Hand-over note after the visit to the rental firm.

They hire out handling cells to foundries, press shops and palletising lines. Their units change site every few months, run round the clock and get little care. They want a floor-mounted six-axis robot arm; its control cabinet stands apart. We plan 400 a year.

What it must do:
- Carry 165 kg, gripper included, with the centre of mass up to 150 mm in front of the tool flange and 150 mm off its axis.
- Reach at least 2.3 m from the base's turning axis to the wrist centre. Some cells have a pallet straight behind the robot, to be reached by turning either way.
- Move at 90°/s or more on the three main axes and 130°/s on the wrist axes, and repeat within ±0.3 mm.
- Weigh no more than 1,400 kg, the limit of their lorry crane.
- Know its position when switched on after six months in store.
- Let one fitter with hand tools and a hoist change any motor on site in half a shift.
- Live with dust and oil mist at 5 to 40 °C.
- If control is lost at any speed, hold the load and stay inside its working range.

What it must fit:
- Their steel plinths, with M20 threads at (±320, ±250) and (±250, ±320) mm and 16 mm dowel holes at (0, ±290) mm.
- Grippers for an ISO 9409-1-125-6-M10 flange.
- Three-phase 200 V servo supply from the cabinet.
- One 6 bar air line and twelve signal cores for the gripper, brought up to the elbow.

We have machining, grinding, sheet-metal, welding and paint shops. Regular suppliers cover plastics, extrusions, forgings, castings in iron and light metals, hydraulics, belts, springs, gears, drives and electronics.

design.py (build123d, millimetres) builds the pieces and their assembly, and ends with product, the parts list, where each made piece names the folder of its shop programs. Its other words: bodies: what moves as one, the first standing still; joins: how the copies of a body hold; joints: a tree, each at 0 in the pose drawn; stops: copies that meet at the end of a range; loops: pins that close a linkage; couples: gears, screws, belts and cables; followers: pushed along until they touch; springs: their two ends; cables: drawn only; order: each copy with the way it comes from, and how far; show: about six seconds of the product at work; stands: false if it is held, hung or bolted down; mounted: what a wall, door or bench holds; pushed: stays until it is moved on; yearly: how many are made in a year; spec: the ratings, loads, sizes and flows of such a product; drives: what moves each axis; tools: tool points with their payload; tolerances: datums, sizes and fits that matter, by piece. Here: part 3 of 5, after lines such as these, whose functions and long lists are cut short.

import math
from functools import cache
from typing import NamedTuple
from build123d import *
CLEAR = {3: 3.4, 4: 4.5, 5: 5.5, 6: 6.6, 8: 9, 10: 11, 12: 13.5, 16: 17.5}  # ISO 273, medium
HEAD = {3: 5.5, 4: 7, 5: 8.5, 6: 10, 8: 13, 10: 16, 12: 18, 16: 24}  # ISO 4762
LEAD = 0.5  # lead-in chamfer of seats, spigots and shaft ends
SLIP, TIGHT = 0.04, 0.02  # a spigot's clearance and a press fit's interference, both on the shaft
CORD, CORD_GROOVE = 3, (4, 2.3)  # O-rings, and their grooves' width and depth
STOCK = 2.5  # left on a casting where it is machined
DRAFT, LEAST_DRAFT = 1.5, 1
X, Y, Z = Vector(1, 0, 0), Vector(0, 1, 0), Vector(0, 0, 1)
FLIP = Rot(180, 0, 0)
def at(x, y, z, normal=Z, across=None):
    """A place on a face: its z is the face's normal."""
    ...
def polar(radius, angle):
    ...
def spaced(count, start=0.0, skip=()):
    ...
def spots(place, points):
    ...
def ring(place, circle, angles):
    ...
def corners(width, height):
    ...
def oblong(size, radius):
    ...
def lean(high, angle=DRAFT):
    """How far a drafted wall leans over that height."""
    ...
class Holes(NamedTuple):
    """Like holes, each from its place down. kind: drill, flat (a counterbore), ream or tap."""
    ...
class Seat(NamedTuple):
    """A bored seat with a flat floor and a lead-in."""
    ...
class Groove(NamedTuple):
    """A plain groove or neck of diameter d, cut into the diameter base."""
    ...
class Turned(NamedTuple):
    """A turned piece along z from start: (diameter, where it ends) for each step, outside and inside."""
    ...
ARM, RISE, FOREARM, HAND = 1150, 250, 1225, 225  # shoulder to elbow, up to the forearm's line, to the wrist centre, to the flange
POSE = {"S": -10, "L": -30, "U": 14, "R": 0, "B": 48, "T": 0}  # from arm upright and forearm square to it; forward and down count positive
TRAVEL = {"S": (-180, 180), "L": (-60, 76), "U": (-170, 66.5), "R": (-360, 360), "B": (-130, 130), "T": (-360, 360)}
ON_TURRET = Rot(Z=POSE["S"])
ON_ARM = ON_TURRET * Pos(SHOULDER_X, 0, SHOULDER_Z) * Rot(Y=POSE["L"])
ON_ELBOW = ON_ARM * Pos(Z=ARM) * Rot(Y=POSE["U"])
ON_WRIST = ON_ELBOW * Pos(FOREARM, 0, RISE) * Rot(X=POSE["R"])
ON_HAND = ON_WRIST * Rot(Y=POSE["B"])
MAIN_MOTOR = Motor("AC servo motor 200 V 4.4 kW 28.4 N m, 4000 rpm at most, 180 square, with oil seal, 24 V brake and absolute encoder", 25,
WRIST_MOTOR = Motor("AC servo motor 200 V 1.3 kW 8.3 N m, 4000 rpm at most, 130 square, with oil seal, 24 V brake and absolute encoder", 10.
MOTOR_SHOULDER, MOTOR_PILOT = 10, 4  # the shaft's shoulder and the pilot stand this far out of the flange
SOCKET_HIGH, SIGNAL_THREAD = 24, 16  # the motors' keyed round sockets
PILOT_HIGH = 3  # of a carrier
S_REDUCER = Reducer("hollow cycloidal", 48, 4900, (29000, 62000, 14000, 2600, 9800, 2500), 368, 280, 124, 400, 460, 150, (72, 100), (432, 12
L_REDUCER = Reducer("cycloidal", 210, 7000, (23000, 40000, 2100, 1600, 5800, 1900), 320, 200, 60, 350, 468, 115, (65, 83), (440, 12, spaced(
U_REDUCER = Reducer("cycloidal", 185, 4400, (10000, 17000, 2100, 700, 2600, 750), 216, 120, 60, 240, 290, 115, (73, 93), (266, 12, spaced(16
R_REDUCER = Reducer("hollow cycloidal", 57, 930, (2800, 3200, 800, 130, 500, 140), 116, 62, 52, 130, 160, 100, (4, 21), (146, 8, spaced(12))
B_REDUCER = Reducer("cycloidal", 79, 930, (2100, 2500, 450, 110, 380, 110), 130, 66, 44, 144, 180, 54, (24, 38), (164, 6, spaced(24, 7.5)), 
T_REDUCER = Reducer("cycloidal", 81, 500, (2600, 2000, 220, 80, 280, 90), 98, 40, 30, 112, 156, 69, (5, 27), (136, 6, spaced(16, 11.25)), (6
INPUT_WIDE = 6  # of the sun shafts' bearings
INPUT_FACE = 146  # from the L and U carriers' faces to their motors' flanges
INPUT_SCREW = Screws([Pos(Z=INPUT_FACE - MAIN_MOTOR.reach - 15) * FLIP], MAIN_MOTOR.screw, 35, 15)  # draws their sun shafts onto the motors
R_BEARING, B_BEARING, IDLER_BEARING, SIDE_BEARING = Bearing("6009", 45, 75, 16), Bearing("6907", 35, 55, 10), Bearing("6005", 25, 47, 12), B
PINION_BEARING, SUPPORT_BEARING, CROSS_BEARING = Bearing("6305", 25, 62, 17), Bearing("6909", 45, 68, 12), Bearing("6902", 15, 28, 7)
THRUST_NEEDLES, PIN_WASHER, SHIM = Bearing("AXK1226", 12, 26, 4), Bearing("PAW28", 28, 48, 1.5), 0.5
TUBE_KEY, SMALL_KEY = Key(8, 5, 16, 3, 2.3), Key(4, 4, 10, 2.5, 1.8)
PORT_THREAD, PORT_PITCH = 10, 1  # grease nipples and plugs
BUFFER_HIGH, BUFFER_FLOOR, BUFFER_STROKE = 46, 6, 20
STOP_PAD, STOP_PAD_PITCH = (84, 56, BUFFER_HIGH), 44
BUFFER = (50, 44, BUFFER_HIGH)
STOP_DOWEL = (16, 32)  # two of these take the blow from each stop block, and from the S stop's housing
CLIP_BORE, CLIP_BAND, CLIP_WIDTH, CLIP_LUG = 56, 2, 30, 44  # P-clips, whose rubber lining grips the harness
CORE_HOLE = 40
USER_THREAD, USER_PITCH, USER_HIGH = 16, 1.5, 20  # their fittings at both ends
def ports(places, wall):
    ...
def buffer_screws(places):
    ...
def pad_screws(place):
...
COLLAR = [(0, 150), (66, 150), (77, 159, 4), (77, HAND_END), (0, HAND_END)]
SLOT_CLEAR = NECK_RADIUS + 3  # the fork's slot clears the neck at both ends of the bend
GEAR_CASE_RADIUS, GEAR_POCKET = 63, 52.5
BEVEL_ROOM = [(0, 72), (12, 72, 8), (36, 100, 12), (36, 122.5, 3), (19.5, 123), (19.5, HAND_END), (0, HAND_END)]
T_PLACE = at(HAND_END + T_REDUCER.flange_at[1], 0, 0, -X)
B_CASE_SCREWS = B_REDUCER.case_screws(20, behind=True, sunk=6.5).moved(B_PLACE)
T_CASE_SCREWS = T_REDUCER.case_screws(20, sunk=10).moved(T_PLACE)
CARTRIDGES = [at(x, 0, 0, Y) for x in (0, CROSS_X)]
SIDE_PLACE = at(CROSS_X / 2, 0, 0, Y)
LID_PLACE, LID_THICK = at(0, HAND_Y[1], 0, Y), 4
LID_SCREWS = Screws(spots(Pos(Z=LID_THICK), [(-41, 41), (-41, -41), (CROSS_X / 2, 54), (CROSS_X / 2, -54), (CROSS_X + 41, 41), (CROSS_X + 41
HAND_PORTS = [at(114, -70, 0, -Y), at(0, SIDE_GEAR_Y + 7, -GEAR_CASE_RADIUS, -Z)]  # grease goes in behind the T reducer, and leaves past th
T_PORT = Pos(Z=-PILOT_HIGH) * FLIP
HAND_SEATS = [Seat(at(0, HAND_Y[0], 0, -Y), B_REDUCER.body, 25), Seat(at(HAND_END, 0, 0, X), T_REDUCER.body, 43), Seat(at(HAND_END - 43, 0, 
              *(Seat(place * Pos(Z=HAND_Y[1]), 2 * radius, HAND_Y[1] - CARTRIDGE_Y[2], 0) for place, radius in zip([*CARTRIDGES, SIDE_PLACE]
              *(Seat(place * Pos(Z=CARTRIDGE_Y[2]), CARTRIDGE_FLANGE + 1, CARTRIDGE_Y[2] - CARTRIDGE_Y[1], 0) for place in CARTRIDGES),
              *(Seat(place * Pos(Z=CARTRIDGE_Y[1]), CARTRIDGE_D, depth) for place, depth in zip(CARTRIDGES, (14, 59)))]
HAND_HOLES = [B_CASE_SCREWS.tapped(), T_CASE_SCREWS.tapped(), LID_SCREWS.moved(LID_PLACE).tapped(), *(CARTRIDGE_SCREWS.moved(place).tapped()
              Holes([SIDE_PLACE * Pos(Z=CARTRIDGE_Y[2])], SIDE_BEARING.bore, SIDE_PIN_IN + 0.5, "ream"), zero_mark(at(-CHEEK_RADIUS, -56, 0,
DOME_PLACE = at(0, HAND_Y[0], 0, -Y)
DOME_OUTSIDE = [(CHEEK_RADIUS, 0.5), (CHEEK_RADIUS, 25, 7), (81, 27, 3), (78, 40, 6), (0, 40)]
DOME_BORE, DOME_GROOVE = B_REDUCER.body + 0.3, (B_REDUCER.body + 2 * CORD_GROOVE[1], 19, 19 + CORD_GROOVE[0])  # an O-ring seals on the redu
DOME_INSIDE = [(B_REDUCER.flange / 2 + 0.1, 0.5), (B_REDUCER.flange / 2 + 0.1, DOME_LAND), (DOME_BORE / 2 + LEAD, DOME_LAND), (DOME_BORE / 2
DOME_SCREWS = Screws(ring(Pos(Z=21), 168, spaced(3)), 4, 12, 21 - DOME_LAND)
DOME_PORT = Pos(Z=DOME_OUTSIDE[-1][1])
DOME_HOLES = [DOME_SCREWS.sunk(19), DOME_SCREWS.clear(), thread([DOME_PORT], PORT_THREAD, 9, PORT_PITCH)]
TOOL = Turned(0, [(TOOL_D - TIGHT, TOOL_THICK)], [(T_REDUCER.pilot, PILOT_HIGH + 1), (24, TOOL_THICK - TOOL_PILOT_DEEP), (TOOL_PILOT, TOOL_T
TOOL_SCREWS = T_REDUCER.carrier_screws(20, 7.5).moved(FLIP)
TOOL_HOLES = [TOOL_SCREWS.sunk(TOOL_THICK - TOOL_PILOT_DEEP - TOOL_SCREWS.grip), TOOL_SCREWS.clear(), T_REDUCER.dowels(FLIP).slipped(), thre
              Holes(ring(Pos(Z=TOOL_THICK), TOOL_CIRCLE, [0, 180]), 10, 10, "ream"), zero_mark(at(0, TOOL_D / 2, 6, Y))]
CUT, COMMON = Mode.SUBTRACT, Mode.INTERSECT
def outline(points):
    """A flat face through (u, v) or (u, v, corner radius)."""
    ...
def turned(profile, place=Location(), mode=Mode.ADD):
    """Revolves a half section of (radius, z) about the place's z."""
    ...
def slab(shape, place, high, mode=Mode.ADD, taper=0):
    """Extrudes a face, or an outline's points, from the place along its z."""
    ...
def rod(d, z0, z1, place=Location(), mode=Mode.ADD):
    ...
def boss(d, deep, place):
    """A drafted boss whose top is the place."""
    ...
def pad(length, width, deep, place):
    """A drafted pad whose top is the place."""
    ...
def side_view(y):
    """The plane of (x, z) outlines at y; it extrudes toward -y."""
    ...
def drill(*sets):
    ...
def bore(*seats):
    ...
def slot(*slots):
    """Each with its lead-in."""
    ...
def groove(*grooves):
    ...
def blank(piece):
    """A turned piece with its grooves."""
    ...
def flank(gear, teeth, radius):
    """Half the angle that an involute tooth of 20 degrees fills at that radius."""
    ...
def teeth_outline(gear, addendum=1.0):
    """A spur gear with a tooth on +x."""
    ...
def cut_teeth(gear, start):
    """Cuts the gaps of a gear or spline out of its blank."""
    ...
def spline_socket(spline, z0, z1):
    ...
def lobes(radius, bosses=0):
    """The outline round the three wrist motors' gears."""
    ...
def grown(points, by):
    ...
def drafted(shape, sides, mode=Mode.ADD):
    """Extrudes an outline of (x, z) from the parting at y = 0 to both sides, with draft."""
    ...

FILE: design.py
@cache
def elbow_outside():
    along_y, line, side = at(0, 0, 0, Y), at(0, 0, RISE, X), side_view(CASING_Y[0] + 1)
    lug_lean, (flare, flare_high) = lean(CASING_Y[0] - U_LUG_Y - STOP_PAD[1]), U_LUG_FOOT
    with BuildPart() as elbow:
        drafted(CASING_SIDE, CASING_Y)
        fillet([e for e in elbow.edges().group_by(Axis.Y)[0] if e.center().Z < RISE - 4 and e.center().X > 140], 3)
        slab(MOTOR_BAY, Pos(Z=-200), RISE + 200, CUT)
        turned([(0, BARREL_Y), (BARREL_RADIUS, BARREL_Y), (BARREL_RADIUS + 1, -78, 6), (BARREL_RADIUS - 11, -66), (0, -66)], along_y)
        slab(WEB, side_view(CASING_Y[0] + WEB_THICK), WEB_THICK, taper=DRAFT)
        turned([(0, ROOM_FRONT), (87, ROOM_FRONT), (85, NOSE_FLOOR + 6, 24), (76, NOSE_X, 2), (0, NOSE_X)], line)
        with BuildPart() as case:
            slab(lobes(LOBE + ROOM_WALL, PLATE_BOSS), line * Pos(Z=ROOM_X), ROOM_FRONT + ROOM_WALL - ROOM_X, taper=LEAST_DRAFT)
            fillet(case.edges().group_by(Axis.X)[-1], 5)
        with BuildPart() as crest:
            drafted(CREST, (-CREST_HALF, CREST_HALF))
            fillet([e for e in crest.edges() if abs(e.center().Y) > CREST_HALF - 1 and e.center().Z > 303], 6)
        slab(grown(U_LUG, lug_lean + flare), side, flare_high + 4, taper=math.degrees(math.atan2(flare, flare_high)))
        slab(grown(U_LUG, lug_lean), side, CASING_Y[0] + 1 - U_LUG_Y, taper=DRAFT)
        for seat in NEEDLE_SEATS:
            boss(NEEDLES_BOSS, 12, seat.place * FLIP * Pos(Z=NEEDLES_FRONT - NEEDLES_X))
        pad(30, 18, 14, ELBOW_PORTS[1] * Pos(X=6))
        pad(36, OUTLET_WIDE - 4, 12, OUTLET_PLACE * Pos(X=24))
        pad(88, 34, 12, GUIDE_PLACE * at(242, 0, GUIDE_HIGH - 19, -Y))
        turned([(0, BARREL_Y - 10), (U_REDUCER.body / 2 - STOCK, BARREL_Y - 10), (U_REDUCER.body / 2 - STOCK - 1, BARREL_Y + 24 - STOCK), (0, BARREL_Y + 24 - STOCK)], along_y, CUT)
    return elbow.part


@cache
def elbow_room():
    along_y, line = at(0, 0, 0, Y), at(0, 0, RISE, X)
    floor, mouth, wall = CASING_Y[0] + CASING_FLOOR, CASING_Y[1] + 4, LOBE + ROOM_WALL - 0.5
    edge, root = BAY_RIB / 2, BAY_RIB / 2 + lean(mouth - floor)
    with BuildPart() as room:
        slab(CASING_ROOM, side_view(mouth), mouth - floor, taper=DRAFT)
        slab(corners(2 * BAY_RIBS[0], 300), U_MOTOR_PLACE, -13, CUT)
        for x in BAY_RIBS:
            slab([(-root, floor - 1), (root, floor - 1), (edge, mouth + 1), (-edge, mouth + 1)], Pos(x, 0, -160), 340, CUT)
        for shape in (lobes(wall), Pos(wall / 2, -wall / 2) * outline(corners(wall, wall + 1))):  # the gear case, and a fill where two of its lobes meet
            slab(shape, line * Pos(Z=ROOM_X), ROOM_FRONT + ROOM_WALL - 0.5 - ROOM_X, CUT, LEAST_DRAFT)
        slab(oblong(WINDOW_SIZE, WINDOW_CORNER), WINDOW_PLACE * Pos(Z=-2), CASING_FLOOR + 22, taper=DRAFT)
        slab(lobes(LOBE), line * Pos(Z=ROOM_X - 2 * STOCK), ROOM_FRONT - ROOM_X + 2 * STOCK, taper=LEAST_DRAFT)
        for seat in NEEDLE_SEATS:
            turned([(0, 0), (NEEDLES_BOSS / 2 - 2, 0), (NEEDLES_BOSS / 2, -6), (0, -6)], seat.place, CUT)
        turned([(0, ROOM_FRONT - 5), (72, ROOM_FRONT - 5), (70, NOSE_FLOOR - 0.5, 2), (0, NOSE_FLOOR + 1)], line)
        drafted(CREST_ROOM, (14 - CREST_HALF, CREST_HALF - 14))
        rod(TUBE_SPIGOT - 2 * STOCK, NOSE_FLOOR - 5, NOSE_X + 10, line)
        turned([(0, BARREL_Y), (MAIN_MOTOR.pilot / 2 - STOCK - 1.5, BARREL_Y), (MAIN_MOTOR.pilot / 2 - STOCK, -54), (0, -54)], along_y)
    return room.part


def make_elbow_housing():
    with BuildPart() as elbow:
        add(elbow_outside())
        add(elbow_room(), mode=CUT)
        bore(*ELBOW_SEATS)
        drill(*ELBOW_HOLES, *ELBOW_JIG_HOLES)
    return elbow.part


@cache
def plate_outside():
    with BuildPart() as plate:
        slab(lobes(LOBE + ROOM_WALL, PLATE_BOSS), Location(), PLATE_THICK)
        for point in MOTOR_POINTS.values():
            rod(PLATE_BORE, 0, PLATE_THICK, Pos(*point), CUT)
    return plate.part


def make_motor_plate():
    with BuildPart() as plate:
        add(plate_outside())
        bore(*PLATE_SEATS, *POST_SEATS)
        drill(*PLATE_HOLES, *PLATE_JIG_HOLES)
        slot(PLATE_SLOT)
    return plate.part


@cache
def forearm_outside():
    with BuildPart() as tube:
        turned(TUBE)
        boss(20, 14, TUBE_PORT)
    return tube.part


@cache
def forearm_room():
    with BuildPart() as room:
        turned(TUBE_ROOM)
    return room.part


def make_forearm():
    r = (TUBE_SPIGOT - SLIP) / 2
    with BuildPart() as tube:
        add(forearm_outside())
        add(forearm_room(), mode=CUT)
        turned([(r, 0), (r + 10, 0), (r + 10, -TUBE_SPIGOT_LONG), (r - LEAD, -TUBE_SPIGOT_LONG), (r, LEAD - TUBE_SPIGOT_LONG)], mode=CUT)
        bore(*TUBE_SEATS)
        groove(TUBE_GROOVE)
        drill(*TUBE_HOLES)
    return tube.part


# ---------------------------------------------------------------- wrist body and hand


@cache
def wrist_outside():
    with BuildPart() as wrist:
        turned(NECK, at(0, 0, 0, X))
        turned([(0, KNUCKLE_Y[0]), (KNUCKLE_RADIUS, KNUCKLE_Y[0], 1), (KNUCKLE_RADIUS, KNUCKLE_Y[1], 1), (0, KNUCKLE_Y[1])], at(0, 0, 0, Y))
    return wrist.part


@cache
def wrist_room():
    lip = SUPPORT_Y - SUPPORT_BEARING.width - 3
    with BuildPart() as room:
        turned([(0, -55), (KNUCKLE_ROOM - 1, -55), (KNUCKLE_ROOM - 1, lip, 1.5), (SUPPORT_CORED / 2, lip), (SUPPORT_CORED / 2, 65), (0, 65)], at(0, 0, 0, Y))
        turned([(0, R_FACE - 10), (NECK_CORED / 2, R_FACE - 10), (NECK_CORED / 2, -44), (30.3, -42), (30.3, -10), (0, -10)], at(0, 0, 0, X))
    return room.part


def make_wrist_body():
    with BuildPart() as wrist:
        add(wrist_outside())
        add(wrist_room(), mode=CUT)
        bore(*WRIST_SEATS)
        drill(*WRIST_HOLES)
    return wrist.part


def gear_case():
    with BuildSketch() as flat:
        SlotCenterPoint((CROSS_X / 2, 0), (CROSS_X, 0), 2 * GEAR_CASE_RADIUS)
    return flat.face()


def hand_section(x, y0, y1, near, far, r):
    """Widest at the parting, which is level."""
    return at(x, 0, 0, X) * outline([(y0, 0), (y0 + lean(near), -near, r), (y1 - lean(far), -far, r), (y1, 0), (y1 - lean(far), far, r), (y0 + lean(near), near, r)])


@cache
def hand_outside():
    apex = SLOT_CLEAR / math.sin(math.radians(TRAVEL["B"][1]))
    (u, v), (y0, y1) = polar(150, 180 - TRAVEL["B"][1]), SLOT_Y
    nose = [(apex + u, -v), (apex + u / 20, -v / 20), (KNUCKLE_RADIUS + 3, 0), (apex + u / 20, v / 20), (apex + u, v)]
    with BuildPart() as hand:
        loft([hand_section(*row) for row in HAND_ROWS])
        turned(COLLAR, at(0, 0, 0, X))
        turned([(0, HAND_Y[0]), (CHEEK_RADIUS, HAND_Y[0]), (CHEEK_RADIUS, y0 + 4, 8), (0, y0 + 4)], at(0, 0, 0, Y))
        slab(gear_case(), side_view(HAND_Y[1]), HAND_Y[1] - 30)
        boss(20, 12, HAND_PORTS[0])
        with BuildPart(mode=CUT):
            slab([*nose, (-120, v), (-120, -v)], side_view(y1 + 10), y1 - y0 + 20)
            slab([(y0, 0), (y0 - lean(v), -v), (y1 + lean(v), -v), (y1, 0), (y1 + lean(v), v), (y0 - lean(v), v)], at(-130, 0, 0, X), 300, COMMON)
    return hand.part


def cored(d, floor, mouth, place):
    """A blind cored hole, whose floor has draft for a core box that is split along it."""
    turned([(0, floor), (d / 2, floor + math.copysign(lean(d / 2), mouth - floor)), (d / 2, mouth), (0, mouth)], place)


@cache
def hand_room():
    with BuildPart() as room:
        cored(B_REDUCER.body - 2 * STOCK, SLOT_Y[0] + 3, HAND_Y[0] - 10, at(0, 0, 0, Y))
        cored(T_REDUCER.body - 2 * STOCK, HAND_END - 43 + STOCK - 0.5, HAND_END + 10, at(0, 0, 0, X))
        turned(BEVEL_ROOM, at(0, 0, 0, X))
        for place in CARTRIDGES:
            cored(2 * GEAR_POCKET - 2 * STOCK, CARTRIDGE_Y[2] + STOCK - 0.5, HAND_Y[1] + 10, place)
            rod(SUPPORT_BEARING.bore - 2 * STOCK, 11, HAND_Y[1], place)
    return room.part


def make_hand_housing():
    with BuildPart() as hand:
        add(hand_outside())
        add(hand_room(), mode=CUT)
        bore(*HAND_SEATS)
        drill(*HAND_HOLES)
    return hand.part


# ---------------------------------------------------------------- turned pieces


def keyseat(d, z, key):
    """The place of a key on a shaft of diameter d: on its keyway's floor, toward +x."""
    return at(d / 2 - key.in_shaft, 0, z, X, Z)


def key_outline(key):
    with BuildSketch() as flat:
        SlotOverall(key.length, key.width)
    return flat.face()


def hub_keyway(d, key, z0, z1):
    slab([(0, -key.width / 2), (d / 2 + key.in_hub, -key.width / 2), (d / 2 + key.in_hub, key.width / 2), (0, key.width / 2)], Pos(Z=z0), z1 - z0, CUT)


def turned_piece(piece, holes=(), keys=(), key=None, spline=()):
    with BuildPart() as part:
        blank(piece)
        drill(*holes)
        for place in keys:
            slab(key_outline(key), place, key.height, CUT)
        if spline:
            cut_teeth(*spline)
    return part.part


R_TUBE_KEYSEAT, B_TUBE_KEYSEAT, T_SHAFT_KEYSEAT = keyseat(R_TUBE_END, R_TUBE_KEY, TUBE_KEY), keyseat(PINION_BEARING.bore, B_TUBE_KEY, TUBE_KEY), keyseat(T_SHAFT_D, T_SHAFT_KEY, SMALL_KEY)
CROSS_KEYSEATS = [keyseat(T_SHAFT_D, z, SMALL_KEY) for z in CROSS_KEYS]


def make_cable_sleeve():
    with BuildPart() as sleeve:
        turned(SLEEVE.contour() + SLEEVE_BORE[::-1])
    return sleeve.part


def make_stop_dog():
    return turned_piece(DOG)


def make_balancer_pin():
    return turned_piece(PIN, [PIN_SCREWS.clear(), *PIN_WAYS])


def make_balancer_rod():
    return turned_piece(ROD, [ROD_LOCK])


def make_piston():
    return turned_piece(PISTON)


def make_r_tube():
    return turned_piece(R_TUBE, keys=[R_TUBE_KEYSEAT], key=TUBE_KEY, spline=(R_SPLINE, R_SPLINE_AT))


def make_b_tube():
    return turned_piece(B_TUBE, [B_TUBE_SEATS], [B_TUBE_KEYSEAT], TUBE_KEY, (B_SPLINE, 0))


def make_t_shaft():
    with BuildPart() as shaft:
        blank(T_SHAFT)
        slab(key_outline(SMALL_KEY), T_SHAFT_KEYSEAT, SMALL_KEY.height, CUT)
        for flat in T_FLATS:
            slab(corners(2 * T_SQUARE_LONG, T_SHAFT_D), flat, 2, CUT)
    return shaft.part


def make_idler_post():
    return turned_piece(POST, POST_HOLES)


def make_side_pin():
    return turned_piece(SIDE_PIN)


def make_wheel_spacer():
    return turned_piece(WHEEL_SPACER)


def make_cross_shaft():
    return turned_piece(CROSS_SHAFT, keys=CROSS_KEYSEATS, key=SMALL_KEY)


def make_bearing_spacer():
    return turned_piece(SPACER)


def make_inner_spacer():
    return turned_piece(INNER_SPACER)


def make_tool_flange():
    return turned_piece(TOOL, TOOL_HOLES)


def make_cartridge():
    return turned_piece(CARTRIDGE, CARTRIDGE_HOLES)


def make_wrist_cover():
    with BuildPart() as dome:
        turned(DOME_OUTSIDE + DOME_INSIDE[::-1])
        rod(*DOME_GROOVE, mode=CUT)
        drill(*DOME_HOLES)
    return dome.part


@cache
def cap_outside():
    with BuildPart() as cap:
        turned(CAP)
    return cap.part


def make_balancer_cap():
    r = CAP_FIT / 2
    with BuildPart() as cap:
        add(cap_outside())
        turned([(r, 0), (r + 10, 0), (r + 10, -CAP_SPIGOT), (r - LEAD, -CAP_SPIGOT), (r, LEAD - CAP_SPIGOT)], mode=CUT)
        bore(CAP_SEAT)
        drill(*CAP_HOLES)
    return cap.part


def eye_outline():
    with BuildSketch() as flat:
        Circle(EYE_RADIUS)
        Rectangle(EYE_SHANK, EYE_NECK, align=(Align.MAX, Align.CENTER))
        fillet(flat.vertices().filter_by_position(Axis.X, -EYE_RADIUS, -1), 16)
    return flat.face()


def make_rod_eye():
    with BuildPart() as eye:
        slab(eye_outline(), Pos(Z=-EYE_THICK / 2), EYE_THICK)
        bore(EYE_SEAT, EYE_SEAT._replace(place=FLIP * EYE_SEAT.place))
        drill(EYE_THREAD, EYE_LOCK)
    return eye.part


def coil_spring(name):
    wire, outside, _, _ = SPRINGS[name]
    with BuildPart() as spring:
        rod(outside, 0, SPRING_LONG[name])
        rod(outside - 2 * wire, 0, SPRING_LONG[name], mode=CUT)
    return spring.part


def make_outer_spring():
    return coil_spring("outer")


def make_inner_spring():
    return coil_spring("inner")


# ---------------------------------------------------------------- gears


def spur_gear(name):
    wheel = GEARS[name]
    with BuildPart() as part:
        blank(wheel.blank)
        cut_teeth(wheel.gear, wheel.teeth_at)
        if wheel.keyway:
            hub_keyway(*wheel.keyway)
        if wheel.socket:
            spline_socket(*wheel.socket)
    return part.part


def motor_hub():
    bore(HUB_SEAT)
    groove(HUB_RELIEF)
    hub_keyway(WRIST_MOTOR.shaft, WRIST_MOTOR.key, 0, HUB_RELIEF.z0)

def rear_pinion(axis):
    screw = end_screw(WRIST_MOTOR)
    with BuildPart() as pinion:
        blank(PINION_BLANKS[axis])
        motor_hub()
        drill(screw.sunk(PINION_BLANKS[axis].end - HUB_LONG), screw.clear())
        cut_teeth(REAR_PINION, PINION_AT[axis])
    return pinion.part


def make_coupling():
    with BuildPart() as coupling:
        blank(COUPLING)
        motor_hub()
        bore(COUPLING_BORE)
        slab([(*c, 1) for c in corners(T_SOCKET, T_SOCKET)], COUPLING_BORE.place, -COUPLING_BORE.depth, CUT)
        drill(SET_SCREW_HOLE)
    return coupling.part


def make_s_pinion():
    return spur_gear("S pinion")


def make_r_pinion():
    return rear_pinion("R")


def make_b_pinion():
    return rear_pinion("B")


def make_r_wheel():
    return spur_gear("R wheel")


def make_b_wheel():
    return spur_gear("B wheel")


def make_idler():
    return spur_gear("Idler")


def make_side_gear():
    return spur_gear("Side gear")


def make_side_idler():
    return spur_gear("Side idler")


def mitre_gear(gear, hub, shaft, key):
    """A straight mitre gear above its apex, with a tooth toward +x."""
    hub_d, front, back = hub
    cone, virtual, m = gear.radius * math.sqrt(2), gear.teeth * math.sqrt(2), gear.module
    toe = 1 - gear.width / cone

    def point(height, share=1.0):
        return share * (cone + height) / math.sqrt(2), share * (cone - height) / math.sqrt(2)

    def gap(share):
        side = [(math.radians(180 / virtual - flank(gear, virtual, cone + h)) * (cone + h), h) for h in (-1.25 * m, -0.5 * m, 0.25 * m, 1.1 * m)]
        place = at(share * gear.radius, 0, share * gear.radius, Vector(1, 0, 1), -Y)
        return Rot(Z=180 / gear.teeth) * place * outline([(share * u, share * h) for u, h in side + [(-u, h) for u, h in side[::-1]]])

    heel, inner = point(-1.6 * m), point(-1.6 * m, toe)
    recess = [(inner[0] - 1, inner[1]), (inner[0] - 1, front)] if front > inner[1] else []
    web = [(hub_d / 2, front + MITRE_WEB), (heel[0], front + MITRE_WEB)] if recess else [(hub_d / 2, heel[1])]
    with BuildPart(mode=Mode.PRIVATE) as tooth_gap:
        loft([gap(toe - 0.05), gap(1.05)], ruled=True)
    with BuildPart() as mitre:
        turned([(shaft / 2, back), (hub_d / 2, back), *web, heel, point(m), point(m, toe), inner, *recess, (shaft / 2, max(front, inner[1]))])
        add([Rot(Z=angle) * tooth_gap.part for angle in spaced(gear.teeth)], mode=CUT)
        hub_keyway(shaft, key, 0, back)
    return mitre.part


def make_b_mitre():
    return mitre_gear(B_MITRE, B_MITRE_HUB, B_MITRE_BORE, TUBE_KEY)


def make_t_mitre():
    return mitre_gear(T_MITRE, T_MITRE_HUB, T_MITRE_BORE, SMALL_KEY)


# ---------------------------------------------------------------- sheet pieces and the board


def bent_section(path):
    """The edge of a bent strip: its thickness lies to the left of the path."""
    points = [Vector(p) for p in path]
    ways = [(b - a).normalized() for a, b in zip(points, points[1:])]
    right, left = [], []
    for point, before, after in zip(points, [ways[0], *ways], [*ways, ways[-1]]):
        across = Z.cross(before + after) * (SHEET / (1 + before.dot(after)))
        turn = before.cross(after).Z
        radii = [(SHEET_RADIUS + SHEET * (side * turn > 0),) if abs(turn) > 1e-6 else () for side in (1, -1)]
        right.append((point.X, point.Y, *radii[0]))
        left.append(((point + across).X, (point + across).Y, *radii[1]))
    return right + left[::-1]


def make_turret_bracket():
    with BuildPart() as bracket:
        slab(bent_section(BRACKET_PATH), at(-300, 0, 0, X), 400)
        slab(BRACKET_FRONT, Pos(Z=-100), 200, COMMON)
        drill(BRACKET_SCREWS.clear(), *clip_holes(TURRET_CLIPS))
    return bracket.part


def make_arm_bracket():
    with BuildPart() as bracket:
        slab(bent_section(HAT_PATH), side_view(HAT_WIDE / 2), HAT_WIDE)
        drill(HAT_SCREWS.clear(), *clip_holes(ARM_CLIPS))
    return bracket.part


def make_harness_guide():
    with BuildPart() as guide:
        slab(bent_section(GUIDE_PATH), Location(), GUIDE_HIGH)
        slab(GUIDE_SIDE, side_view(10), 300, COMMON)
        slab(GUIDE_NOTCH, side_view(1), SHEET + 2, CUT)
        drill(GUIDE_SCREWS.clear(), *clip_holes([GUIDE_CLIP]))
    return guide.part


def make_outlet_bracket():
    with BuildPart() as bracket:
        slab(bent_section(OUTLET_PATH), side_view(OUTLET_WIDE / 2), OUTLET_WIDE)
        drill(OUTLET_SCREWS.clear(), OUTLET_TAPS)
    return bracket.part


def make_guide_roof():
    with BuildPart() as roof:
        slab(GUIDE_ROOF, Location(), SHEET)
    return roof.part


def cover_face(z, rim):
    """The elbow cover's underside, or with z its top side, from the middle out to a radius."""
    top, foot, high = COVER_CROWN
    shift, bend = z * math.tan(math.atan2(high, foot - top) / 2), 4 * COVER_THICK
    return [(0, z + high), (top + shift, z + high, bend + z), (foot + shift, z, bend + COVER_THICK - z), (rim, z)]


def make_elbow_cover():
    with BuildPart() as cover:
        turned(cover_face(0, HEAD_RECESS - 1) + cover_face(COVER_THICK, HEAD_RECESS - 1)[::-1])
        rod(COVER_HOLE, 0, 20, mode=CUT)
        drill(COVER_SCREWS.clear())
    return cover.part


def make_shoulder_cover():
    with BuildPart() as cover:
        rod(2 * ROOT_RECESS - 8, 0, COVER_THICK)
        slab(corners(200, 400), Pos(X=ROOT_COVER_CUT - 100), COVER_THICK, CUT)
        rod(COVER_HOLE, 0, COVER_THICK, mode=CUT)
        drill(ROOT_SCREWS.clear())
    return cover.part


def make_hand_lid():
    with BuildPart() as lid:
        slab(gear_case(), Location(), LID_THICK)
        drill(LID_SCREWS.clear())
    return lid.part


def make_connector_plate():
    with BuildPart() as plate:
        slab([(*c, 6) for c in corners(*PANEL_SIZE)], Location(), PANEL_THICK)
        for point in INLET_POINTS:
            slab([(*c, 2) for c in corners(*INLET_CUTOUT)], Pos(*point), PANEL_THICK, CUT)
        slab([(*c, 4) for c in corners(*HATCH_MOUTH)], HATCH_AT, PANEL_THICK, CUT)
        drill(PANEL_SCREWS.clear(), *PANEL_TAPS)
    return plate.part


def make_battery_hatch():
    with BuildPart() as hatch:
        slab([(*c, 6) for c in corners(*HATCH_SIZE)], Location(), PANEL_THICK)
        drill(HATCH_SCREWS.clear(), *HATCH_TAPS)
    return hatch.part


def make_hatch_gasket():
    with BuildPart() as gasket:
        slab([(*c, 6) for c in corners(*HATCH_SIZE)], Location(), GASKET_THICK)
        slab([(*c, 4) for c in corners(*HATCH_MOUTH)], Location(), GASKET_THICK, CUT)
        drill(HATCH_SCREWS.clear())
    return gasket.part


def make_backup_board():
    with BuildPart() as board:
        slab(corners(*BOARD_SIZE), Location(), BOARD_THICK)
        for point in corners(*BOARD_HOLES):
            rod(3.2, 0, BOARD_THICK, Pos(*point), CUT)
    return board.part


# ---------------------------------------------------------------- servo motors


def journal(motor):
    return 10 * round(motor.shaft / 10 + 0.4)


def motor_bearings(motor):
    return [Pos(Z=z) for z in (4, stack(motor)[1] + 18)]


def sockets(motor):
    """The mouths of the power socket and the encoder's."""
    return [at(motor.brake / 2 + SOCKET_HIGH, 0, motor.length - 24, X, Z), at(motor.encoder / 2 + SOCKET_HIGH, 0, motor.length + motor.cap / 2, X, Z)]


def socket(d, place):
    rod(d + 6, -SOCKET_HIGH - 4, -12, place)
    rod(d, -12, 0, place)
    rod(d - 5, -8, 0, place, CUT)
    slab(corners(3, 3), place * Pos(d / 2 - 3, 0, -8), 8)  # the key


@cache
def make_motor_frame(motor):
    room, tail, seat, wide, rear = motor.core / 2, motor.brake / 2, journal(motor), 0.4 * journal(motor), motor_bearings(motor)[1].position.Z
    with BuildPart() as frame:
        slab([(*c, 12) for c in corners(motor.square, motor.square)], Location(), rear - 6)
        for r, end in ((room + 2, rear + 6), (tail, motor.length)):
            turned([(0, 20), (r, 20), (r, end, 3), (0, end)])
        for angle in spaced(4, 45):
            slab([(*c, motor.screw) for c in corners(60, 2.4 * motor.screw)], Rot(Z=angle) * Pos(motor.circle / 2 + 30 - 1.1 * motor.screw, 0, motor.flange), motor.length, CUT)
        turned(Turned(-MOTOR_PILOT, [(motor.pilot - SLIP, 1)]).profile())
        turned([(0, -MOTOR_PILOT), (seat / 2 + 0.5, -MOTOR_PILOT), (seat / 2 + 0.5, 4), (seat, 4), (seat, 4 + wide), (room, 4 + wide), (room, rear - 10), (room - 4, rear - 10), (room - 4, rear), (seat, rear), (seat, rear + wide),
                (tail - 7, rear + wide), (tail - 7, motor.length - 5), (8, motor.length - 5), (8, motor.length), (0, motor.length)], mode=CUT)
        socket(motor.power, sockets(motor)[0])
        drill(motor.screws(Location(), 0).clear())
    return frame.part


def stack(motor):
    """Where the laminations begin and end."""
    start = 0.4 * journal(motor) + 22
    return start, start + motor.stack


@cache
def make_motor_stator(motor):
    (z0, z1), inner, outer = stack(motor), motor.bore / 2, motor.core / 2
    nose = 0.4 * (outer - inner - 8)  # of the end windings
    with BuildPart() as stator:
        turned([(inner, z0), (inner + 3, z0), (inner + 3, z0 - 15, nose), (outer - 5, z0 - 15, nose), (outer - 5, z0), (outer, z0),
                (outer, z1), (outer - 5, z1), (outer - 5, z1 + 15, nose), (inner + 3, z1 + 15, nose), (inner + 3, z1), (inner, z1)])
    return stator.part


SHAFT_END = FLIP * Pos(Z=MOTOR_SHOULDER)


@cache
def make_motor_rotor(motor):
    z0, z1 = stack(motor)
    with BuildPart() as rotor:
        turned(Turned(-motor.reach, [(motor.shaft, -MOTOR_SHOULDER), (journal(motor), z0), (motor.bore - 1.5, z1), (journal(motor), motor.length - 8), (12, motor.length + motor.cap - 14)]).profile())
        slab(key_outline(motor.key), keyseat(motor.shaft, -(motor.reach + MOTOR_SHOULDER) / 2, motor.key), motor.key.height)
        drill(end_screw(motor).moved(SHAFT_END).tapped())
    return rotor.part


def whole_bearing(inner, outer, wide):
    """Both rings and the row of balls, as one."""
    with BuildPart() as bearing:
        for r0, r1 in ((inner, inner + 0.28 * (outer - inner)), (outer - 0.28 * (outer - inner), outer)):
            turned([(r0, 0), (r1, 0), (r1, wide), (r0, wide)])
        with Locations((0, 0, wide / 2)):
            Torus((inner + outer) / 2, min(0.34 * (outer - inner), 0.46 * wide))
    return bearing.part


@cache
def make_motor_bearing(motor):
    return whole_bearing(journal(motor) / 2 + 0.03, journal(motor), 0.4 * journal(motor))


@cache
def make_motor_brake(motor):
    z0, z1 = motor_bearings(motor)[1].position.Z + 0.4 * journal(motor), motor.length - 8
    inner, outer = journal(motor) / 2 + 0.5, motor.brake / 2 - 8
    with BuildPart() as brake:
        turned([(inner + 6, z0), (outer, z0), (outer, z1 - 13), (outer - 5, z1 - 13), (outer - 5, z1 - 5), (outer, z1 - 5), (outer, z1), (inner, z1), (inner, z1 - 13), (inner + 6, z1 - 13)])
    return brake.part


@cache
def make_motor_encoder(motor):
    r, z0, z1 = motor.encoder / 2, motor.length, motor.length + motor.cap
    with BuildPart() as encoder:
        turned([(r, z0), (r, z1, 6), (0, z1), (0, z1 - 4), (r - 6, z1 - 4), (r - 6, z1 - 18), (6.5, z1 - 18), (6.5, z1 - 21), (r - 6, z1 - 21), (r - 6, z0)])
        socket(SIGNAL_THREAD, sockets(motor)[1])
    return encoder.part


def plug_exit(d):
    """Where the cable leaves an angled plug."""
    return at(1.5 * d, 0, 1.3 * d, X)


@cache
def make_plug(d):
    with BuildPart() as plug:
        turned([(d / 2, -10), (d / 2 + 4, -10, 1), (d / 2 + 4, 5, 1), (d / 2, 5), (d / 2, 1.9 * d, d / 3), (0, 1.9 * d), (0, 0), (d / 2, 0)])
        turned([(0, -1.5 * d), (0.42 * d, -1.5 * d), (0.42 * d, -0.5 * d), (0.48 * d, -0.5 * d), (0.48 * d, 0, 2), (0, 0)], plug_exit(d))
    return plug.part


# ---------------------------------------------------------------- cycloidal reducers; their lobes, pins and teeth are left out


def race(reducer):
    """The main bearings' inner radius."""
    return round(0.455 * reducer.carrier) if reducer.through else round(0.45 * reducer.carrier)


def cranks(reducer):
    return ring(Location(), (reducer.carrier + reducer.core) / 2 - 4, spaced(3, 60))


def posts(reducer, room=0.0):
    """The three posts that join the carrier's halves through the discs."""
    inner, outer = reducer.core / 2 + 0.06 * reducer.carrier - room, race(reducer) - 0.4 + room
    with BuildSketch() as flat:
        Circle(outer)
        Circle(inner, mode=CUT)
        for angle in spaced(3, 60):
            Polygon((0, 0), polar(2 * outer, angle - 30 + room), polar(2 * outer, angle + 30 - room), align=None, mode=CUT)
    return flat.sketch


def case_start(reducer):
    return min(reducer.flange_at[0], reducer.level(0.07))


def o_ring_at(reducer):
    """On the spigot, which is the body's front on the B reducer and its back on the others."""
    return Pos(Z=reducer.flange_at[0] - 8 if reducer is B_REDUCER else reducer.flange_at[1] + 12)


@cache
def make_reducer_case(reducer):
    (front, back), start, bore_r, body_r = reducer.flange_at, case_start(reducer), reducer.carrier / 2 + 0.5, (reducer.body - SLIP) / 2
    pins, cord = (reducer.level(0.34), reducer.level(0.68)), o_ring_at(reducer).position.Z
    with BuildPart() as case:
        turned(Turned(start, [(2 * body_r, reducer.length)], [(2 * bore_r, pins[0]), (2 * bore_r - 3, pins[1]), (2 * bore_r, reducer.length)]).profile())
        turned(Turned(front, [(reducer.flange, back)], [(2 * bore_r + 2, back)]).profile())
        groove(Groove(2 * body_r - 4.8, 2 * body_r, cord - 2, cord + 2))
        drill(*CASE_HOLES[reducer.name])
    return case.part


@cache
def make_reducer_carrier(reducer):
    z, outer, seat, core = reducer.level, reducer.carrier / 2, race(reducer), reducer.core / 2
    lid = [(0, -PILOT_HIGH), (0, 8), (core, 8)] if reducer is T_REDUCER else [(core, -PILOT_HIGH)]
    pilot = (reducer.pilot - SLIP) / 2
    with BuildPart() as carrier:
        turned([(pilot - LEAD, -PILOT_HIGH), *lid, (core, z(0.34)), (seat, z(0.34)), (seat, z(0.2)), (outer - 3, z(0.2)), (outer - 3, z(0.09)), (outer, z(0.09)), (outer, 0), (pilot, 0), (pilot, LEAD - PILOT_HIGH)])
        turned([(core, z(0.68)), (seat, z(0.68)), (seat, z(0.82)), (seat + 2, z(0.82)), (seat + 2, z(0.86)), (core, z(0.86))])
        slab(posts(reducer), Pos(Z=z(0.34)), z(0.68) - z(0.34))
        for place in cranks(reducer):
            rod(0.11 * reducer.carrier + 0.2, z(0.27), reducer.length, place, CUT)
        drill(*CARRIER_HOLES[reducer.name], reducer.dowels().reamed(FLIP))
    return carrier.part


@cache
def make_reducer_bearing(reducer):
    return whole_bearing(race(reducer), reducer.carrier / 2 + 0.4, reducer.level(0.14) - 1.5)


def reducer_bearings(reducer):
    return [Pos(Z=reducer.level(0.2)), Pos(Z=reducer.level(0.82)) * FLIP]


@cache
def make_reducer_disc(reducer):
    thick = (reducer.level(0.68) - reducer.level(0.34)) / 2 - 1
    with BuildPart() as disc:
        rod(reducer.carrier - 3, 0, thick)
        rod(reducer.core + 2, 0, thick, mode=CUT)
        slab(posts(reducer, 1), Location(), thick, CUT)
        for place in cranks(reducer):
            rod(0.15 * reducer.carrier, 0, thick, place, CUT)
    return disc.part


def reducer_discs(reducer):
    return [Pos(Z=z + 0.5) for z in (reducer.level(0.34), (reducer.level(0.34) + reducer.level(0.68)) / 2)]


@cache
def make_reducer_crank(reducer):
    """A crankshaft with its planet gear."""
    z, d = reducer.level, 0.11 * reducer.carrier
    planet = 2 * cranks(reducer)[0].position.length - reducer.core + 2
    with BuildPart() as crank:
        turned(Turned(z(0.27), [(d, z(0.34)), (0.15 * reducer.carrier, z(0.68)), (d, z(0.89)), (planet, z(0.98))]).profile())
    return crank.part


@cache
def make_reducer_seal(reducer):
    """A lip seal; the lip presses half a millimetre on the carrier."""
    z0, z1, outer = reducer.level(0.09) + 0.5, reducer.level(0.2) - 0.5, reducer.carrier / 2 + 0.5
    with BuildPart() as seal:
        turned([(outer, z0), (outer, z1), (outer - 1, z1), (outer - 1, z0 + 1.5), (outer - 2, z0 + 1.5), (outer - 2, z1 - 1), (outer - 4, z1 - 1.5), (outer - 2.8, z0)])
    return seal.part


@cache
def make_reducer_o_ring(reducer):
    with BuildPart() as o_ring:
        Torus((reducer.body - SLIP) / 2 - 1.2, CORD / 2)
    return o_ring.part


def sun_steps(reducer):
    """A sun shaft's two journals and the collar between them."""
    return [(reducer.core - 12, reducer.level(0.34) - 3), (reducer.core - 3, reducer.level(0.68) + 3), (reducer.core - 12, reducer.level(0.68) + 3 + INPUT_WIDE)]


@cache
def make_sun_bearing(reducer):
    return whole_bearing(reducer.core / 2 - 6 + 0.03, reducer.core / 2, INPUT_WIDE)


def sun_bearings(reducer):
    return [Pos(Z=reducer.level(0.34) - 3 - INPUT_WIDE), Pos(Z=reducer.level(0.68) + 3)]


CENTRE_GEAR_AT = S_FACE - S_MOTOR_PLACE.position.Z + MOTOR_SHOULDER + S_PINION_AT + 2


def make_s_input():
    """The hollow sun shaft, with the centre gear on top."""
    with BuildPart() as shaft:
        turned(Turned(CENTRE_GEAR_AT + 1, [*sun_steps(S_REDUCER)[:2], (S_REDUCER.core - 12, S_REDUCER.length - 2)]).profile())
        slab(teeth_outline(CENTRE_GEAR), Pos(Z=CENTRE_GEAR_AT), CENTRE_GEAR.width)
        rod(SLEEVE_D + 8, CENTRE_GEAR_AT, S_REDUCER.length, mode=CUT)
    return shaft.part


def make_main_input(reducer):
    """The sun shaft of the L and U reducers, bored for the motor."""
    end, floor = INPUT_FACE - MOTOR_SHOULDER, INPUT_FACE - MAIN_MOTOR.reach - 2
    with BuildPart() as shaft:
        turned(Turned(8, [(reducer.core - 3, end)]).profile())
        bore(Seat(Pos(Z=end), MAIN_MOTOR.shaft + TIGHT, end - floor))
        drill(INPUT_SCREW.sunk(INPUT_SCREW.places[0].position.Z), INPUT_SCREW.clear())
        hub_keyway(MAIN_MOTOR.shaft, MAIN_MOTOR.key, floor, end)
    return shaft.part


def make_r_input():
    floor, end = R_REDUCER.length, R_REDUCER.length + R_SOCKET
    with BuildPart() as shaft:
        blank(Turned(6, [*sun_steps(R_REDUCER), (R_REDUCER.core - 3, floor), (R_SOCKET_D, end)], [(R_SUN_BORE, floor + 1), (R_SPLINE.bore, end)]))
        spline_socket(R_SPLINE, floor + 2, end)
    return shaft.part


def make_b_input():
    tip, shoulder = (z + KNUCKLE_Y[0] for z in B_MITRE_HUB[1:])
    with BuildPart() as shaft:
        turned(Turned(tip, [(PINION_BEARING.journal, shoulder), *sun_steps(B_REDUCER), (B_REDUCER.core - 3, B_REDUCER.length - 1)]).profile())
        slab(key_outline(TUBE_KEY), keyseat(PINION_BEARING.bore, (tip + shoulder) / 2, TUBE_KEY), TUBE_KEY.height)
    return shaft.part


def make_t_input():
    tip, shoulder = (T_PLACE.position.X - CROSS_X - z for z in T_MITRE_HUB[1:])
    with BuildPart() as shaft:
        turned(Turned(12, [*sun_steps(T_REDUCER), (T_REDUCER.core - 3, T_REDUCER.length), (16, shoulder), (T_SHAFT_D, tip)]).profile())
        slab(key_outline(SMALL_KEY), keyseat(T_SHAFT_D, (tip + shoulder) / 2, SMALL_KEY), SMALL_KEY.height)
    return shaft.part


def local(screws, place):
    return screws.moved(place.inverse())


DOME_TAPS = local(DOME_SCREWS.moved(DOME_PLACE), B_PLACE).tapped()
CASE_HOLES = {r.name: [r.case_screws(0).clear()] for r in (S_REDUCER, L_REDUCER, U_REDUCER, R_REDUCER)} | {
    B_REDUCER.name: [local(B_CASE_SCREWS, B_PLACE).sunk(6.5), local(B_CASE_SCREWS, B_PLACE).clear(), DOME_TAPS],
    T_REDUCER.name: [local(T_CASE_SCREWS, T_PLACE).sunk(10), local(T_CASE_SCREWS, T_PLACE).clear()]}
CASE_HOLES[L_REDUCER.name] += [local(BLOCK_DOWELS.moved(block), SHOULDER * L_PLACE).slipped()._replace(depth=STOP_DOWEL[1]) for block in BLOCKS]
CARRIER_HOLES = {r.name: [r.carrier_screws(0).clear()] for r in (R_REDUCER, B_REDUCER)} | {
    r.name: [r.carrier_screws(screws.length, screws.grip).tapped()] for r, screws in ((S_REDUCER, S_CARRIER_SCREWS), (L_REDUCER, L_CARRIER_SCREWS), (U_REDUCER, U_CARRIER_SCREWS), (T_REDUCER, TOOL_SCREWS))}
CARRIER_HOLES[R_REDUCER.name].append(Holes([R_WAY * FLIP], 6, R_REDUCER.level(0.3)))
CARRIER_HOLES[T_REDUCER.name].append(ports([T_PORT], 10))


# ---------------------------------------------------------------- standard parts


@cache
def make_screw(size, length):
    head = HEAD[size] / 2
    with BuildPart() as screw:
        turned([(0, -length), (size / 2 - 0.5, -length), (size / 2, 0.5 - length), (size / 2, 0), (head, 0), (head, 0.9 * size), (head - 0.1 * size, size), (0, size)])
        with BuildSketch(Plane.XY.offset(size)):
            RegularPolygon(0.4 * size, 6, major_radius=False)
        extrude(amount=-0.55 * size, mode=CUT)
    return screw.part


@cache
def make_dowel(d, length):
    return turned_piece(Turned(-length / 2, [(d + TIGHT / 2, length / 2)]))


@cache
def make_key(key):
    with BuildPart() as part:
        slab(key_outline(key), Location(), key.height)
    return part.part


@cache
def make_ring(bore_d, outside, width):
    return turned_piece(Turned(0, [(outside, width)], [(bore_d, width)]))


RACE_PLAY = 0.3


def race_d(bearing):
    return bearing.bore + 0.32 * (bearing.outside - bearing.bore)


def ball_track(bearing, play=0):
    """What the balls sweep: diameter, from and to."""
    return bearing.outside - 0.2 * (bearing.outside - bearing.bore) + 2 * play, bearing.width / 4 - play, 3 * bearing.width / 4 + play


def make_inner_ring(bearing):
    d, z0, z1 = ball_track(bearing)
    return turned_piece(Turned(0, [(race_d(bearing), z0), (d, z1), (race_d(bearing), bearing.width)], [(bearing.bore, bearing.width)]))


def make_outer_ring(bearing):
    (d, z0, z1), bore_d = ball_track(bearing, RACE_PLAY), race_d(bearing) + 2 * RACE_PLAY
    return turned_piece(Turned(0, [(bearing.outside, bearing.width)], [(bore_d, z0), (d, z1), (bore_d, bearing.width)]))


def make_liner(bearing, oversize=0):
    """A needle bearing or bush that runs on the shaft itself."""
    return make_ring(bearing.bore + SLIP, bearing.outside + oversize, bearing.width)


def make_shim(shaft):
    """DIN 988."""
    with BuildPart() as shim:
        rod({12: 18, 25: 35}[shaft], 0, SHIM)
        rod(shaft + 0.1, 0, SHIM, mode=CUT)
    return shim.part


def make_shaft_seal(size):
    """DIN 3760, open toward the grease at z = 0."""
    r, outer, wide = size.bore / 2, size.outside / 2 + 0.1, size.width
    web = 0.7 * wide
    with BuildPart() as seal:
        turned([(outer, 0), (outer, wide), (r + 2, wide), (r + 2, web), (r - 0.4, 0.3 * wide), (r + 2, 0.5), (r + 3.5, 0.5), (r + 3.5, web), (outer - 2.5, web), (outer - 2.5, 0)])
    return seal.part


def make_lip_ring(size):
    """A thin seal of the kind for needle bearings, open toward the grease at z = 0."""
    r, outer, wide, deep = size.bore / 2, size.outside / 2 + 0.1, size.width, (size.outside - size.bore) / 2
    with BuildPart() as seal:
        turned([(outer, 0), (outer, wide), (r + 0.3 * deep, wide), (r - 0.3, 1), (r + 0.2 * deep, 0.5), (r + 0.45 * deep, wide - 1.5), (outer - 0.3 * deep, wide - 1.5), (outer - 0.3 * deep, 0)])
    return seal.part


def make_cover_o_ring():
    with BuildPart() as o_ring:
        with Locations((0, 0, (DOME_GROOVE[1] + DOME_GROOVE[2]) / 2)):
            Torus((B_REDUCER.body + CORD_GROOVE[1]) / 2, CORD / 2)
    return o_ring.part


def make_panel_seal():
    path = Pos(Z=-CORD_GROOVE[1] / 2) * outline(PANEL_CORD).outer_wire()
    with BuildPart() as seal:
        with BuildSketch(Plane(path @ 0, z_dir=path % 0)):
            Circle(CORD / 2)
        sweep(path=path)
    return seal.part


def make_entry_seal():
    """A lip on either side of the wall, and a hole for each lead."""
    with BuildPart() as seal:
        for more, z0, z1 in ((6, 0, 3), (2, -ENTRY_WALL, 0), (4, -ENTRY_WALL - 3, -ENTRY_WALL)):
            slab([(*c, 12 + more) for c in corners(*(size + 2 * more for size in ENTRY_SIZE))], Pos(Z=z0), z1 - z0)
        for (axis, kind), point in ENTRY_POINTS.items():
            rod(lead_d(axis, kind), 3, -ENTRY_WALL - 3, Pos(*point), CUT)
    return seal.part


def make_lead_grip():
    with BuildPart() as grip:
        blank(Turned(-GRIP_LONG, [(GRIP_D + 2, 0)]))
        for (axis, kind), point in GRIP_POINTS.items():
            rod(lead_d(axis, kind), 0, -GRIP_LONG, Pos(*point), CUT)
    return grip.part


LUG_END = at(26, 0, 4, X)


def make_earth_lug():
    with BuildPart() as lug:
        rod(12, 0, LUG_THICK)
        slab(corners(16, 4.8), Pos(X=8), LUG_THICK)
        rod(7.8, 0, -13.5, LUG_END)
        rod(6.4, 0, LUG_THICK, mode=CUT)
    return lug.part


@cache
def make_circlip(clip):
    seated, shift, in_bore = clip.groove / 2, clip.wide / 5, clip.groove > clip.size
    outer, inner = (seated, seated - clip.wide + shift) if in_bore else (seated + clip.wide - shift, seated)
    with BuildPart() as part:
        rod(2 * outer, 0, clip.thick, Pos(X=0 if in_bore else -shift))
        rod(2 * inner, 0, clip.thick, Pos(X=shift if in_bore else 0), CUT)
        slab(corners(outer, clip.size / 5), Pos(X=0.6 * outer), clip.thick, CUT)
    return part.part


def hexagon(across, z0, z1, mode=Mode.ADD):
    slab([polar(across / math.sqrt(3), angle) for angle in spaced(6)], Pos(Z=z0), z1 - z0, mode)


LOCK_NUTS = {6: (10, 5.2, 7), 24: (36, 21.5, 28.7)}  # ISO 7040: across flats, thread, height


@cache
def make_lock_nut(size):
    across, body, high = LOCK_NUTS[size]
    with BuildPart() as nut:
        hexagon(across, 0, body)
        turned([(0, body), (0.47 * across, body), (0.4 * across, high), (0, high)])
        rod(size, 0, high, mode=CUT)
    return nut.part


def make_spring_pin():
    with BuildPart() as pin:
        turned(Turned(-EYE_NECK, [(LOCK_D + TIGHT, 0)]).profile())
        rod(LOCK_D - 2.4, 0, -EYE_NECK, mode=CUT)
        slab(corners(0.7, LOCK_D), Pos(Y=LOCK_D / 2), -EYE_NECK, CUT)
    return pin.part


def make_grease_nipple():
    with BuildPart() as nipple:
        hexagon(11, 0, 3)
        turned([(0, -5.5), (PORT_THREAD / 2, -5.5), (PORT_THREAD / 2, 0), (3, 0), (3, 3), (2.45, 4.4), (2.45, 5.8), (3.25, 6.8), (3.25, 7.9), (1.6, 10.5), (0, 10.5)])
        rod(2.5, -5.5, 3, mode=CUT)
    return nipple.part


def make_grease_plug():
    with BuildPart() as plug:
        turned(Turned(-8, [(PORT_THREAD, 0), (14, 3)]).profile())
        hexagon(5, -2, 3, CUT)
    return plug.part


def make_taper_plug():
    with BuildPart() as plug:
        turned(Turned(-8, [(PORT_THREAD, 0)]).profile())
        hexagon(5, -4, 0, CUT)
    return plug.part


JACK_PLUG_LONG = 16

def make_jack_plug():
    with BuildPart() as plug:
        blank(Turned(-JACK_PLUG_LONG, [(JACK_THREAD, 0), (JACK_THREAD + 8, 5)]))
        hexagon(19, -5.5, 5, CUT)
    return plug.part


def make_set_screw():
    with BuildPart() as screw:
        blank(Turned(-SET_SCREW, [(SET_SCREW, 0)]))
        hexagon(3, -2, 0, CUT)
    return screw.part


USER_STUD = 14


def make_air_fitting():
    with BuildPart() as fitting:
        hexagon(19, 0, 6)
        blank(Turned(-USER_STUD, [(USER_THREAD, 0), (17, USER_HIGH)]))
        rod(8, -USER_STUD, USER_HIGH, mode=CUT)
    return fitting.part


def make_user_socket():
    with BuildPart() as user_socket:
        hexagon(19, 0, 6)
        blank(Turned(-USER_STUD, [(USER_THREAD, 0), (14, USER_HIGH)]))
        rod(12, -USER_STUD, -7, mode=CUT)
        slab(corners(2, 2), Pos(5.5, 0, -USER_STUD), USER_STUD - 7)  # the key
    return user_socket.part


def make_core_plug():
    r = CORE_HOLE / 2
    with BuildPart() as plug:
        turned([(0, 2), (r + 3, 2, 1), (r + 3, 0), (r, 0), (r, -2), (r + 0.9, -2), (r, -5), (r + 0.9, -5), (r - 1, -9), (r - 4, -9), (r - 4, 0), (0, 0)])
    return plug.part


def make_grommet():
    """It fills the window, and stands out as far as the guide; its split isn't drawn"""
    with BuildPart() as grommet:
        slab(oblong([size + 1 for size in WINDOW_SIZE], WINDOW_CORNER), Location(), WINDOW_PLACE.position.Y - GUIDE_PLACE.position.Y)
        rod(GROMMET_BORE, 0, 2 * CASING_FLOOR, mode=CUT)
    return grommet.part


def buffer_block(size, screws):
    with BuildPart() as buffer:
        slab(oblong(size, 6), Location(), BUFFER_HIGH)
        fillet(buffer.edges().group_by(Axis.Z)[-1], 4)
        drill(screws.sunk(BUFFER_HIGH - BUFFER_FLOOR), screws.clear())
    return buffer.part


def make_stop_pad():
    return buffer_block(STOP_PAD, pad_screws(Location()))


def make_stop_buffer():
    return buffer_block(BUFFER, buffer_screws([Location()]))


def make_p_clip(bore_d, screw):
    rise = bore_d / 2 + CLIP_BAND
    with BuildPart() as clip:
        with BuildSketch(side_view(CLIP_WIDTH / 2)):
            with Locations((0, rise)):
                Circle(rise)
            Rectangle(screw.places[0].position.X + 10, 2 * CLIP_BAND, align=Align.MIN)
            with Locations((0, rise)):
                Circle(bore_d / 2, mode=CUT)
        extrude(amount=CLIP_WIDTH)
        drill(screw.clear())
    return clip.part


INLET_DEEP = 22


def make_inlet():
    """A bulkhead housing with its frame for the modules, hinged cap and locking lever."""
    with BuildPart() as inlet:
        slab([(*c, 5) for c in corners(43, 93)], Location(), 4)
        slab([(*c, 6) for c in corners(42, 73)], Pos(Z=4), 34)
        slab([(*c, 8) for c in corners(46, 75)], Pos(Z=38), 22, taper=8)
        slab(corners(INLET_CUTOUT[0] - 2, INLET_CUTOUT[1] - 2), Pos(Z=-INLET_DEEP), INLET_DEEP)
        slab(corners(MODULE_SIZE[0] + 0.2, 3 * MODULE_PITCH), Pos(Z=-INLET_DEEP), INLET_DEEP, CUT)
        with BuildPart():
            slab([(-26, 14), (26, 14), (26, 88, 14), (-26, 88, 14)], side_view(7), 14)
            slab([(-20.5, 0), (20.5, 0), (20.5, 82, 9), (-20.5, 82, 9)], side_view(7), 14, CUT)
        drill(Holes(spots(Pos(Z=4), corners(*INLET_HOLES)), CLEAR[4], 5))
    return inlet.part


def make_contact_module():
    """Its latches, key and contacts aren't drawn"""
    with BuildPart() as module:
        slab(oblong(MODULE_SIZE, 2), Location(), -INLET_DEEP)
    return module.part


def make_standoff():
    with BuildPart() as standoff:
        hexagon(5.5, 0, STANDOFF)
        rod(3, -PANEL_THICK, 0)
        rod(3, STANDOFF - 6, STANDOFF, mode=CUT)
    return standoff.part


def make_battery():
    with BuildPart() as battery:
        slab([(*c, 10) for c in corners(*BATTERY_SIZE[:2])], Location(), BATTERY_SIZE[2])
        slab([(*c, 4) for c in corners(16, BATTERY_SIZE[1] + 28)], Location(), BATTERY_SCREWS.grip)
        drill(local(BATTERY_SCREWS, BATTERY_PLACE).clear())
    return battery.part


# ---------------------------------------------------------------- where the moving parts stand


def meshed(gear, teeth, mate, mate_teeth):
    """The place mate, turned about its z until its teeth fall between the gear's."""
    here, there = ((a.inverse() * b * Pos(Z=1)).position for a, b in ((gear, mate), (mate, gear)))
    return mate * Rot(Z=math.degrees(math.atan2(there.Y, there.X)) - (180 - math.degrees(math.atan2(here.Y, here.X)) * teeth) / mate_teeth)


def on_line(x):
    return ON_ELBOW * at(x, 0, RISE, X)


def same_way(shaft, z, mate):
    """A place z along a shaft that is keyed like mate."""
    return Plane((shaft * Pos(Z=z)).position, x_dir=Plane(mate).x_dir, z_dir=Plane(shaft).z_dir).location


ON_PLATE, ON_TUBE, ON_GUIDE = ON_ELBOW * PLATE_PLACE, ON_ELBOW * TUBE_PLACE, ON_ELBOW * GUIDE_PLACE
ON_FLANGE = ON_HAND * T_PLACE * Rot(Z=-POSE["T"]) * FLIP
CASES = {"S": S_PLACE, "L": ON_TURRET * SHOULDER * L_PLACE, "U": ON_ELBOW * U_PLACE, "R": ON_ELBOW * Pos(FOREARM, 0, RISE) * R_PLACE, "B": ON_HAND * B_PLACE, "T": ON_HAND * T_PLACE}
CARRIERS = {"S": ON_TURRET * S_PLACE, "L": ON_ARM * L_PLACE, "U": ON_ARM * ELBOW * U_PLACE, "R": ON_WRIST * R_PLACE, "B": ON_WRIST * B_PLACE, "T": ON_FLANGE * FLIP}
REDUCERS = dict(zip("SLURBT", (S_REDUCER, L_REDUCER, U_REDUCER, R_REDUCER, B_REDUCER, T_REDUCER)))
FRAMES = {"S": ON_TURRET * S_MOTOR_PLACE, "L": ON_TURRET * L_MOTOR_PLACE, "U": ON_ELBOW * U_MOTOR_PLACE} | {axis: ON_PLATE * place for axis, place in WRIST_MOTOR_PLACES.items()}
MOTORS = {axis: MAIN_MOTOR if axis in "SLU" else WRIST_MOTOR for axis in "SLURBT"}

ON_POSTS = {axis: ON_PLATE * post for axis, post in zip("RB", POSTS)}
IDLERS = {axis: meshed(on_line(0), WHEELS[axis].teeth, post * Pos(Z=IDLER_AT), IDLER.teeth) for axis, post in ON_POSTS.items()}
IDLER_SEATS = [post * Pos(Z=IDLER_AT + z) for post in ON_POSTS.values() for z in (0, IDLER_LONG - IDLER_BEARING.width)]
PINIONS = {"S": meshed(S_PLACE, CENTRE_GEAR.teeth, FRAMES["S"] * SHAFT_END, S_PINION.teeth)} | {axis: meshed(IDLERS[axis], IDLER.teeth, FRAMES[axis] * SHAFT_END, REAR_PINION.teeth) for axis in "RB"}
ROTORS = FRAMES | {axis: place * SHAFT_END.inverse() for axis, place in PINIONS.items()} | {"T": on_line(PINION_X) * SHAFT_END.inverse()}
CENTRE = ON_ELBOW * at(FOREARM, 0, RISE, -X)
B_WHEEL_MITRE = meshed(CENTRE, B_MITRE.teeth, ON_WRIST * at(0, 0, 0, -Y), B_MITRE.teeth)
CROSS_1 = meshed(CENTRE, T_MITRE.teeth, ON_HAND * CARTRIDGES[0], T_MITRE.teeth)
ON_SIDE = ON_HAND * SIDE_PLACE
SIDE_WHEEL = meshed(CROSS_1, SIDE_GEAR.teeth, ON_SIDE, SIDE_IDLER.teeth)
CROSS_2 = meshed(SIDE_WHEEL, SIDE_IDLER.teeth, ON_HAND * CARTRIDGES[1], SIDE_GEAR.teeth)
T_INPUT_MITRE = meshed(CROSS_2, T_MITRE.teeth, ON_HAND * at(CROSS_X, 0, 0, X), T_MITRE.teeth)
INPUTS = {"S": S_PLACE, "R": CASES["R"]} | {axis: same_way(CASES[axis], 0, mate) for axis, mate in (("L", ROTORS["L"]), ("U", ROTORS["U"]), ("B", B_WHEEL_MITRE), ("T", T_INPUT_MITRE))}
CROSSES = (CROSS_1, CROSS_2)
ON_CARTRIDGES = [ON_HAND * place for place in CARTRIDGES]
ON_CAP, ON_PISTON = ON_CAN * CAP_PLACE, ON_CAN * at(PISTON_X, 0, 0, X)
PINS = [*(ON_TURRET * ear for ear in EARS), ON_ARM * CRANK_PLACE]
CLIPS = [*(ON_TURRET * BRACKET_PLACE * clip for clip in TURRET_CLIPS), *(ON_ARM * HAT_PLACE * clip for clip in ARM_CLIPS), ON_GUIDE * GUIDE_CLIP]
PLUG_TURNS = {"S": (90, 90), "L": (90, 90), "U": (90, 90), "R": (-135, -45), "B": (-90, -90), "T": (180, -90)}  # power, encoder
PLUGS = {axis: [FRAMES[axis] * place * Rot(Z=turn) for place, turn in zip(sockets(MOTORS[axis]), turns)] for axis, turns in PLUG_TURNS.items()}
NIPPLES = [BASE_PORT, ON_TURRET * TURRET_PORTS[1], ON_ELBOW * ELBOW_PORTS[1], ON_ELBOW * ELBOW_PORTS[0], ON_TUBE * TUBE_PORT, ON_HAND * HAND_PORTS[0]]
OUTLETS = [ON_TURRET * TURRET_PORTS[0], *(ON_ARM * port for port in ARM_PORTS), ON_CAN * CAN_PORT]
FLUSH_PLUGS = [*(pin * PIN_PORT for pin in PINS), ON_PLATE * PLATE_PORT, *(ON_WRIST * port for port in WRIST_PORTS), ON_HAND * HAND_PORTS[1], ON_HAND * DOME_PLACE * DOME_PORT, CARRIERS["T"] * T_PORT]
ON_EYE = ON_ROD * Rot(X=90)
